**Hand-over: 384-well skirted PCR plate, clear**

I visited a diagnostics laboratory that runs PCR on robots round the clock. They need a single-use 384-well plate that stays flat from filling to reading. Staff want to see the liquid from the side.

- **Volume:** 2,000,000 plates a year. Middle of the market: cost matters, but a crashed robot costs them more.
- **Standards:** ANSI/SLAS 1 footprint (127.76 × 85.48 mm, ±0.25), SLAS 3 short flange (2.41 mm high, at least 1.27 wide), SLAS 4 grid (16 × 24 at 4.5 mm), SLAS 2 (wells at least 1 mm off the bench).
- **Size and mass:** at most 12 mm high and 36 g.
- **Reactions:** 25 to 30 µl, at times 40, clear of the seal.
- **Tips:** 0.8 mm across the end, 2.5 mm across 9 mm up. They must reach the bottom.
- **Cycler:** 4 to 95 °C, lid at 105 °C pressing with up to 250 N. Block 111 × 75 mm, standing 8 mm proud; pockets 17.5° included, 3.7 mm across the mouth, 6.5 deep.
- **Gripper:** 26 N squeeze on either pair of sides. Each jaw has two 2.5 mm pins, 54 mm apart, 6.5 mm above the bench, reaching 2.5 mm in to lift.
- **Sealing:** film up to 0.25 mm thick, rubbed down with 50 N, peeled with up to 10 N. Piercing foil with 8.1 N at any well must not push it onto the bench, where it picks up dirt.
- **Spin:** 2,000 g with 30 µl a well, on a flat carrier.
- **Stacking:** sealed plates too, with nothing touching the seals below.
- **Other:** freezer at −20 °C, ethanol wipes, orientation clear by touch, no nucleases or human DNA.

We have clean-room moulding in one or several materials, blow moulding, film extrusion, thermoforming, welding, printing and automated assembly. Toolmakers, resin suppliers and film converters are on call.

The designer's answer:

**Two jobs that pull apart**

The wells want a thin wall that passes heat and a resin that leaves the reaction alone. The plate wants stiffness for the gripper, the film and the piercing tool. The hardest case for stiffness is 8.1 N on a middle well with the plate on its foot, because that well may not reach the bench. The lid's 250 N is milder: it is 0.65 N a well, and it runs down each well into its pocket.

One polypropylene (PP) moulding is the obvious alternative. PP has little more than half the stiffness of polycarbonate (PC), about 1.3 against 2.3 GPa. It also grows more: from 20 to 95 °C the outer column moves about 0.47 mm from the centre in PP and 0.27 mm in PC. An all-PC plate is stiff, but its thick melt is a poor choice for 384 walls of 0.25 mm. So I use two materials: a clear PC frame and clear medical PP wells.

**A deck that must not sink 1.25 mm**

The tips stand 1.25 mm above the bench, over the standard's 1 mm. The deck is 2.0 mm thick, with its top at 10.3 mm. Its holes are 3.5 mm across on the 4.5 mm grid, so the webs between them are only 1.0 mm wide.

A solid PC plate of this span and thickness sinks about 0.06 mm/N at its middle. With the holes I estimate 0.14 mm/N, still to be tested. Then 8.1 N gives 1.13 mm, leaving 0.12 mm, too little to trust to an estimate. At 1.6 mm thick, the deck would sink 0.14 × (2.0/1.6)³ × 8.1 = 2.2 mm and the tip would land. The same 2.0 mm deck in PP would sink about 2.0 mm and fail too.

Ribs would be the usual way to stiffen it. But a cone seats in the 3.7 mm pocket mouth with the block's top 7.3 mm above the foot, which leaves just under 1 mm below the deck. Ribs of any use would hit the block. So would a deck thickened downwards to 3 mm, and thickened either way it would add about 7 g and break the 36 g limit.

**Separate wells, locked by their own shrinkage**

Loose wells pressed into the deck would mean handling 768 million small cups a year. I mould them into the frame instead. A PP sheet joining them would be easier to fill, but at 1.5% shrinkage it would pull in by about 1.6 mm over the 103.5 mm between the outer columns, and bow the finished frame. Each well therefore stands alone.

PP hardly sticks to PC, so shape must hold it. Each hole narrows from 3.5 mm at its faces to 3.45 at mid-depth. That waist alone would come loose, since the collar shrinks by about 0.026 mm a side, as much as the waist's 0.025. So each well has a square shoulder 4.0 mm across on both faces of the deck. Shrinking along its axis draws the two together. Each shoulder bears on 2.9 mm², so 8.1 N of piercing gives 2.8 MPa, and the whole 10 N peel on one well gives 3.4 MPa.

**Heat below, volume above**

The outside is a 17.5° cone to match the pockets, and the tip enters about 6 mm. The wall is 0.25 mm for the lowest 4.6 mm of the well. A cone carried on inside right to the top would leave no wall where the well passes through the deck. So above that point the inside changes to a bore with 1° of draft, 2.9 mm across near the top.

The well is 9.1 mm deep and holds about 46 µl to the brim. 40 µl stands 0.8 mm under the rim. The price is a wall that thickens to nearly 0.6 mm under the deck, so only the lowest 15 µl or so sits behind the thin wall. How evenly 25 to 40 µl heats has to be worked out before release.

The mouth opens to 3.1 mm over a 0.5 mm lead-in, and above the rounded bottom the tips have at least 0.2 mm a side. The rim stands 0.4 mm above the deck with a flat land of 0.4 mm for film. The 0.5 mm channels between rims keep a spill off the neighbours.

**A skirt for block, nest and gripper**

The skirt is 1.5 mm thick with 3° of draft. It clears the block by about 1.5 mm or more all round. It steps out to the flange, which is 2.41 mm high and 1.7 wide, edge radii included.

Each wall has two notches 54 mm apart, 4 mm wide at the sill and 5.5 deep. Below the deck they are windows 3.5 mm high, and a pin passes through to lift under the deck. The fillet under the deck stops at each window, so the pin meets a flat face. A closed window would need slides on four sides of the mould. These notches run out through the deck's edge, so the cavity steel forms them from above and shuts off against the core. Each wall also has a 0.25 mm recess at its middle.

The skirt's corner at well A24 is cut by 5.5 mm, while the flange runs on whole beneath it for the nests.

**Stacking without touching a seal**

Deep nesting makes steadier, shorter stacks, but it puts tips into the mouths below, which a sealed plate can't allow. So the foot goes only 0.5 mm over the deck below, with nearly 0.4 mm of play a side, and an inside ledge lands on that deck. The tips then stand 0.35 mm above the rims below. The deck's edge has a radius of only 0.2 mm, which leaves 0.3 mm of upright wall to locate the next plate.

**Two shots in one tool set**

Two-shot injection moulding in one tool set suits two million a year only if a plate takes under 16 s, even without a stop. That cycle has to be worked out; a longer one needs a second tool set. The frame comes first, in a two-plate mould that parts at the foot. Pins from both sides meet at each hole's waist. Four gates sit on the foot's rear edge, trimmed to 0.1 mm.

The wells come second. Each has a pin gate under its tip, which keeps gate marks off the sealing rim. Hot nozzles don't fit at 4.5 mm, so 24 of them, 18 mm apart, each feed 16 wells through a cold runner in a three-plate mould. The gate breaks in a dimple 0.7 mm across and 0.1 deep.

**Order of assembly**

1. Mould the frame and let it shrink.
2. Move it to the second cavity and close a core pin through each hole.
3. Inject all the wells, from the tips up into the collars.
4. Open the runner plate to break the gates, then the main parting.
5. Strip, inspect for pinholes and pack.

There are no bought parts. Resin is the only purchase that goes into the plate.

**Check against the brief**

- **Footprint, flange, grid:** met. The width is 85.58 mm over the gate stubs.
- **Height, mass, bench clearance:** met at 10.7 mm, 32 g and 1.25 mm.
- **Reactions and tips:** met. 40 µl stays 0.8 mm under the seal.
- **Cycler fit:** met by the sizes at room temperature; how the outer cones seat once the frame has grown with heat is to be tested. Even if a well's whole 0.65 N of lid load ran down to the foot of its cone, the 1.4 mm² of wall there would see under 0.5 MPa.
- **Temperature:** PC softens near 145 °C and PP melts near 160 °C, so both keep their shape at 105 °C unloaded; creep of the PP under the lid is to be tested. PP is brittle at −20 °C, so handling frozen plates is to be tested.
- **Gripper:** the pins fit, with 0.4 mm to spare at the sill. At pin height, 26 N acts 1.8 mm below the deck; over 20 mm of the 1.5 mm wall that bends it at 26 × 1.8 / (20 × 1.5²/6), about 6 MPa. Stiffness is to be tested.
- **Piercing:** 1.13 of 1.25 mm by estimate, so not shown: a deck 0.07 mm thin would land the tip. Its sinking has to be worked out with tolerances and bow, then tested; if it fails, the deck must thicken upwards within the 4 g left.
- **Film rubbed with 50 N:** to be tested. The deck bows until the middle tips land, at about 9 N on one well, so this needs a clean, flat surface. Tips can pick up dirt here too, so the laboratory must be asked whether such a surface will do; if not, the plate must sit in a clean adapter that bears its cones, since a deck stiff enough for 50 N on one well would be about 3.6 mm thick and break the 36 g limit.
- **Peel:** low stress; to be tested.
- **Spin:** plate and liquid weigh about 850 N at 2,000 g. The deck bows until the tips bear on the carrier. I estimate under 6 N on the worst tip, or 17 MPa on its flat ring, and under 40 MPa in the frame, about two-thirds of PC's yield; to be tested. The plate must never spin on its skirt alone.
- **Sealed stack:** by the sizes, 0.10 mm is left over a 0.25 mm film, provided that the gate breaks inside its dimple. A stub 0.1 mm proud would use all of that. So could bow, so the flatness of moulded and cycled plates is to be tested.
- **Visibility:** met for the outer wells only; from the side, the inner ones stand behind them. Whether that is enough is a question for the staff, still open.
- **Orientation:** met by the cut corner. The deck has no row or column lettering.
- **Ethanol and cleanliness:** wipes on the PC and freedom from nucleases and DNA are to be tested.
- **Cost:** not costed. The second mould, with 384 cavities, is the main risk.

design.py (build123d, millimetres) builds the pieces and their assembly, and ends with product, the parts list, where each made piece names the folder of its shop programs. Its other words: bodies: what moves as one, the first standing still; joins: how the copies of a body hold; order: each copy with the way it comes from, and how far; in_place: wound, tied or threaded where it sits; carries: the load of its use; yearly: how many are made in a year; spec: the ratings, loads, sizes and flows of such a product.

FILE: design.py
"""384-well skirted PCR plate: thin polypropylene wells, moulded into a stiff polycarbonate frame."""
from math import cos, radians, tan

from build123d import *


# Foot: ANSI/SLAS 1 footprint with the short flange of ANSI/SLAS 3
LENGTH, WIDTH = 127.76, 85.48
FLANGE_H = 2.41
FOOT_R = 2.0
FOOT_DRAFT = 2
FOOT_WALL = 1.8  # leaves 0.4 of play round the plate below in a stack

# Skirt and deck
DECK_TOP = 10.3
DECK_T = 2.0  # bears the piercing of a foil without ribs, which would meet the cycler's block
DECK_UNDER = DECK_TOP - DECK_T
SET_IN = 2.2  # the deck's edge from the footprint
WALL = 1.5
SKIRT_DRAFT = 3
SKIRT_R = 1.8
CUT_CORNER = 5.5  # marks well A24; the flange runs on uncut below it
EDGE_R = 0.4
DECK_R = 0.2  # a crisp edge, which the foot of the plate above can't ride over
INSIDE_R, INSIDE_CUT = 0.9, 4.6  # the skirt's corners inside

# In each wall: two gripper notches, and a shallow recess between them
NOTCH_PITCH = 54
NOTCH_W, NOTCH_H, NOTCH_DRAFT = 4.0, 5.5, 6  # width at the sill, height under the deck's edge
RECESS_W, RECESS_H, RECESS_DRAFT = 4.5, 7.0, 2
RECESS_DEPTH = 0.25

# Wells: ANSI/SLAS 4 grid, which puts A1 12.13 from the left edge and 8.99 from the rear
COLUMNS, ROWS, PITCH = 24, 16, 4.5
RIM_H, RIM_DRAFT = 0.4, 5  # the rims take the sealing film
HEIGHT = DECK_TOP + RIM_H
TIP_Z = 1.25  # over the bench, where ANSI/SLAS 2 asks for 1 or more
MOUTH_D, LEAD_IN = 3.1, 0.5  # the mouth narrows to the bore over this depth, and leaves the rim a land of 0.4
BORE_D, BORE_DRAFT = 2.9, 1
COLLAR_D = 4.0  # square shoulders above and below the deck, which they clamp as the well shrinks
HOLE_D, WAIST_D = 3.5, 3.45  # the deck's hole at its faces and at its middle
WAIST_Z = DECK_TOP - DECK_T / 2
CONE_ANGLE = 17.5  # included, as the usual pockets of a 384-well cycler block
CONE_WALL = 0.25
FLOOR_T, BOTTOM_R = 0.35, 0.5
DIMPLE_D, DIMPLE_H = 0.7, 0.1  # hides the gate; the flat ring round it bears on a centrifuge's carrier

# In a stack, a ledge inside the foot lands on the deck below while the tips still clear its rims and their seal
SEAL_ROOM = 0.35  # for films to 0.25 thick, and 0.1 for the tips to stray
LEDGE_H = TIP_Z - RIM_H - SEAL_ROOM

# A well's origin is the middle of its waist; HOLE is the side, as (radius, height), that it shares with the deck
GRID = [Pos(Z=WAIST_Z) * place for place in GridLocations(PITCH, PITCH, COLUMNS, ROWS)]
HOLE = [(HOLE_D / 2, -DECK_T / 2), (WAIST_D / 2, 0), (HOLE_D / 2, DECK_T / 2)]
WELL_TOP = HEIGHT - WAIST_Z
MIDDLE = (len(GRID) + ROWS) // 2  # well H13

# The skirt's four outer faces, each with its origin at the middle of the deck's edge
WALLS = [Plane(Rot(Z=turn) * Pos(0, SET_IN - size / 2, DECK_TOP) * Rot(X=90 - SKIRT_DRAFT))
         for turn, size in ((0, WIDTH), (90, LENGTH), (180, WIDTH), (270, LENGTH))]


def lean(height, degrees):
    return height * tan(radians(degrees))


def plan(z, set_in, radius, cut=0):
    """The plate's outline at height z, set in from the footprint."""
    with BuildSketch(Plane.XY.offset(z)) as outline:
        Rectangle(LENGTH - 2 * set_in, WIDTH - 2 * set_in)
        if cut:
            chamfer(outline.vertices().group_by(Axis.X)[-1].sort_by(Axis.Y)[-1], cut)
        fillet(outline.vertices(), radius)
    return outline.sketch


def notch(width, height, draft):
    """An outline on a wall that widens from its sill and runs out above the deck."""
    top = width / 2 + lean(height + 1, draft)
    with BuildSketch() as outline:
        Polygon((-width / 2, -height), (width / 2, -height), (top, 1), (-top, 1), align=None)
        fillet(outline.vertices().group_by(Axis.Y)[0], EDGE_R)
    return outline.sketch


def frame_outside():
    with BuildPart() as body:
        extrude(plan(0, 0, FOOT_R), FLANGE_H, taper=FOOT_DRAFT)
        set_in = SET_IN - lean(DECK_TOP - FLANGE_H, SKIRT_DRAFT)
        extrude(plan(FLANGE_H, set_in, SKIRT_R, CUT_CORNER), DECK_TOP - FLANGE_H, taper=SKIRT_DRAFT)
        flange, deck = body.faces().filter_by(Plane.XY).sort_by(Axis.Z)[1:]
        fillet(flange.edges(), EDGE_R)
        fillet(deck.edges(), DECK_R)

        # The notches are as deep as the wall, so that they open as windows under the deck
        with BuildSketch(*WALLS):
            with GridLocations(NOTCH_PITCH, 0, 2, 1):
                add(notch(NOTCH_W, NOTCH_H, NOTCH_DRAFT))
        extrude(amount=-WALL, mode=Mode.SUBTRACT)
        with BuildSketch(*WALLS):
            add(notch(RECESS_W, RECESS_H, RECESS_DRAFT))
        extrude(amount=-RECESS_DEPTH, mode=Mode.SUBTRACT)
    return body.part


def frame_inside():
    # The open underside, which clears the cycler's block
    with BuildPart() as room:
        extrude(plan(0, FOOT_WALL, INSIDE_R), LEDGE_H, taper=FOOT_DRAFT)
        fillet(room.edges().group_by(Axis.Z)[-1], DECK_R)
        set_in = SET_IN - lean(DECK_TOP - LEDGE_H, SKIRT_DRAFT) + WALL / cos(radians(SKIRT_DRAFT))
        extrude(plan(LEDGE_H, set_in, INSIDE_R, INSIDE_CUT), DECK_UNDER - LEDGE_H, taper=SKIRT_DRAFT)
        fillet(room.edges().group_by(Axis.Z)[-1], EDGE_R)

        # The fillet under the deck stops short of each window, where it would leave a feather edge
        with BuildSketch(*[wall.offset(-WALL) for wall in WALLS]):
            with GridLocations(NOTCH_PITCH, 0, 2, 1):
                Rectangle(NOTCH_W + 2, NOTCH_H)
        extrude(amount=-1)
        split(bisect_by=Plane.XY.offset(DECK_UNDER), keep=Keep.BOTTOM)
    return room.part


def turned(points):
    """A solid about Z whose side runs through (radius, height) points."""
    with BuildPart() as solid:
        with BuildSketch(Plane.XZ):
            Polygon((0, points[0][1]), *points, (0, points[-1][1]), align=None)
        revolve(axis=Axis.Z)
    return solid.part


def make_frame():
    outside, inside, hole = frame_outside(), frame_inside(), turned(HOLE)
    with BuildPart() as frame:
        add(outside)
        add(inside, mode=Mode.SUBTRACT)
        with Locations(GRID):
            add(hole, mode=Mode.SUBTRACT)
    return frame.part


def cone_r(z, wall):
    """The cone's radius at height z over the bench, wall in from the well's side."""
    return COLLAR_D / 2 - lean(DECK_UNDER - z, CONE_ANGLE / 2) - wall / cos(radians(CONE_ANGLE / 2))


def cup(wall, floor, top):
    """The U-bottomed cone, wall in from the well's side and floor up from its tip, carried on through top."""
    z = TIP_Z + floor
    with BuildPart() as solid:
        with BuildSketch(Plane.XZ) as section:
            Polygon((0, z - WAIST_Z), (cone_r(z, wall), z - WAIST_Z), *top, (0, WELL_TOP), align=None)
            fillet(section.vertices().group_by(Axis.Y)[0].sort_by(Axis.X)[-1], BOTTOM_R)
        revolve(axis=Axis.Z)
    return solid.part


def well_outside():
    collar = [(COLLAR_D / 2, -DECK_T / 2), *HOLE, (COLLAR_D / 2, DECK_T / 2)]
    body = cup(0, 0, [*collar, (COLLAR_D / 2 - lean(RIM_H, RIM_DRAFT), WELL_TOP)])
    dimple = turned([(DIMPLE_D / 2, TIP_Z - WAIST_Z), (DIMPLE_D / 2 - DIMPLE_H, TIP_Z + DIMPLE_H - WAIST_Z)])
    with BuildPart() as outside:
        add(body)
        add(dimple, mode=Mode.SUBTRACT)
    return outside.part


def well_inside():
    # 25 to 30 microlitres in work, 40 at most, 46 to the brim: the bore runs down to the knee, where it meets the cone
    knee = (cone_r(HEIGHT - LEAD_IN, CONE_WALL) - BORE_D / 2) / (lean(1, CONE_ANGLE / 2) - lean(1, BORE_DRAFT))
    return cup(CONE_WALL, FLOOR_T, [(BORE_D / 2 - lean(knee, BORE_DRAFT), WELL_TOP - LEAD_IN - knee),
                                    (BORE_D / 2, WELL_TOP - LEAD_IN), (MOUTH_D / 2, WELL_TOP)])


def make_well():
    outside, inside = well_outside(), well_inside()
    with BuildPart() as well:
        add(outside)
        add(inside, mode=Mode.SUBTRACT)
    return well.part


if __name__ == "__main__":
    frame, well = make_frame(), make_well()
    assembly = Compound(children=[
        Location((0, 0, 0)) * frame,  # Frame-1
        *[place * well for place in GRID],  # Well
    ])

WELLS = [f"Well-{n + 1}" for n in range(len(GRID))]
RIMS = [[place.position.X + (MOUTH_D + COLLAR_D) / 4, place.position.Y, HEIGHT] for place in GRID]
GRIP_Z = (FLANGE_H + DECK_TOP) / 2
GRIP = [NOTCH_PITCH / 4, SET_IN - lean(DECK_TOP - GRIP_Z, SKIRT_DRAFT) - WIDTH / 2, GRIP_Z]
WELL_DEPTH = HEIGHT - TIP_Z - FLOOR_T
WEIGHT = 0.3  # newtons
LANDING = 9  # newtons on the middle well that bow the deck until its tip lands


def act(name, mate, by, curve, grip="Frame-1", at=GRIP, source="estimated", **more):
    """A routine move, with its curve of travel (mm) against the hand's force (N)."""
    return {"act": name, "mate": mate, "from": curve[0][0], "to": curve[-1][0], "grip": grip, "at": at,
            "by": by, "curve": curve, "source": source, **more}


product = {
    "name": "384-well skirted PCR plate",
    "yearly": 2000000,
    "pieces": {
        "Frame": {"folder": "frame", "material": "PC", "finish": "clear"},
        "Well": {"folder": "well", "material": "PP medical", "finish": "clear"},
    },
    "bodies": {"plate": ["Frame-1", *WELLS]},
    "joins": [[name, "Frame-1", "overmould"] for name in WELLS],
    # The wells have no way in: the second shot injects them all in place, from pin gates under their tips
    "order": [{"put": ["Frame-1"]}, {"put": WELLS, "in_place": "poured"}],
    # Film is rubbed down on the rims; the deck takes half, then the middle tips pass the rest to the bench
    "carries": [{"on": ["Frame-1"], "newtons": 50}],
    "spec": {
        "size": [LENGTH, WIDTH, HEIGHT],
        "grams": 32,
        "mates": [["Frame-1", "SBS plate"], ["Frame-1", "wells 384"]],
        "wetted": WELLS,
        "meets": ["water", "ethanol"],
        "range_c": [-20, 105],
        "rcf": 2000,  # on a flat carrier or a PCR adapter, which bears the tips
        "loads": [{"on": "Frame-1", "newtons": 26, "way": [0, 1, 0], "at": GRIP},  # a robot's jaw
                  {"on": WELLS[MIDDLE], "newtons": 8.1, "way": [0, 0, -1], "at": RIMS[MIDDLE]}],  # foil pierced
        # Where a well is named as the grip, the hand holds the pipette or the film that acts on it
        "acts": [
            act("plate grip", "gripper jaws", ["stiffness of the skirt"], [[0, 0], [0.2, 15]]),
            act("lift", "bench", ["weight"], [[0, 0], [0.1, WEIGHT], [30, WEIGHT]], source="worked"),
            act("plate in nest", "SBS nest", ["the nest's spring on the flange"],
                [[0, -WEIGHT], [7, -WEIGHT], [8, 2], [9.9, 1], [10, 5]]),
            act("lower a tip into a well", "tip 10", ["the well's bottom, as a stop"],
                [[0, 0], [WELL_DEPTH, 0], [WELL_DEPTH + 0.2, 1]], WELLS[MIDDLE], RIMS[MIDDLE], hold="Frame-1"),
            act("press film on the rims", "sealing film", ["adhesive", "the deck bowing until the tips land"],
                [[0, 0], [TIP_Z, LANDING], [TIP_Z + 0.1, 50]], WELLS[MIDDLE], RIMS[MIDDLE], "worked", hold="Frame-1"),
            act("set in the cycler", "384-well cycler block", ["cones seating in the block's pockets"],
                [[0, -WEIGHT], [5.9, -WEIGHT], [6, 5]]),
            act("pull out of the cycler", "384-well cycler block", ["cones sticking in the block's pockets", "weight"],
                [[0, 0], [0.1, 6], [0.5, WEIGHT], [6, WEIGHT]]),
            act("seal peel", "sealing film", ["adhesive"], [[0, 0], [5, 10], [110, 8], [120, 0]],
                WELLS[0], RIMS[0], hold="Frame-1"),
        ],
    },
}
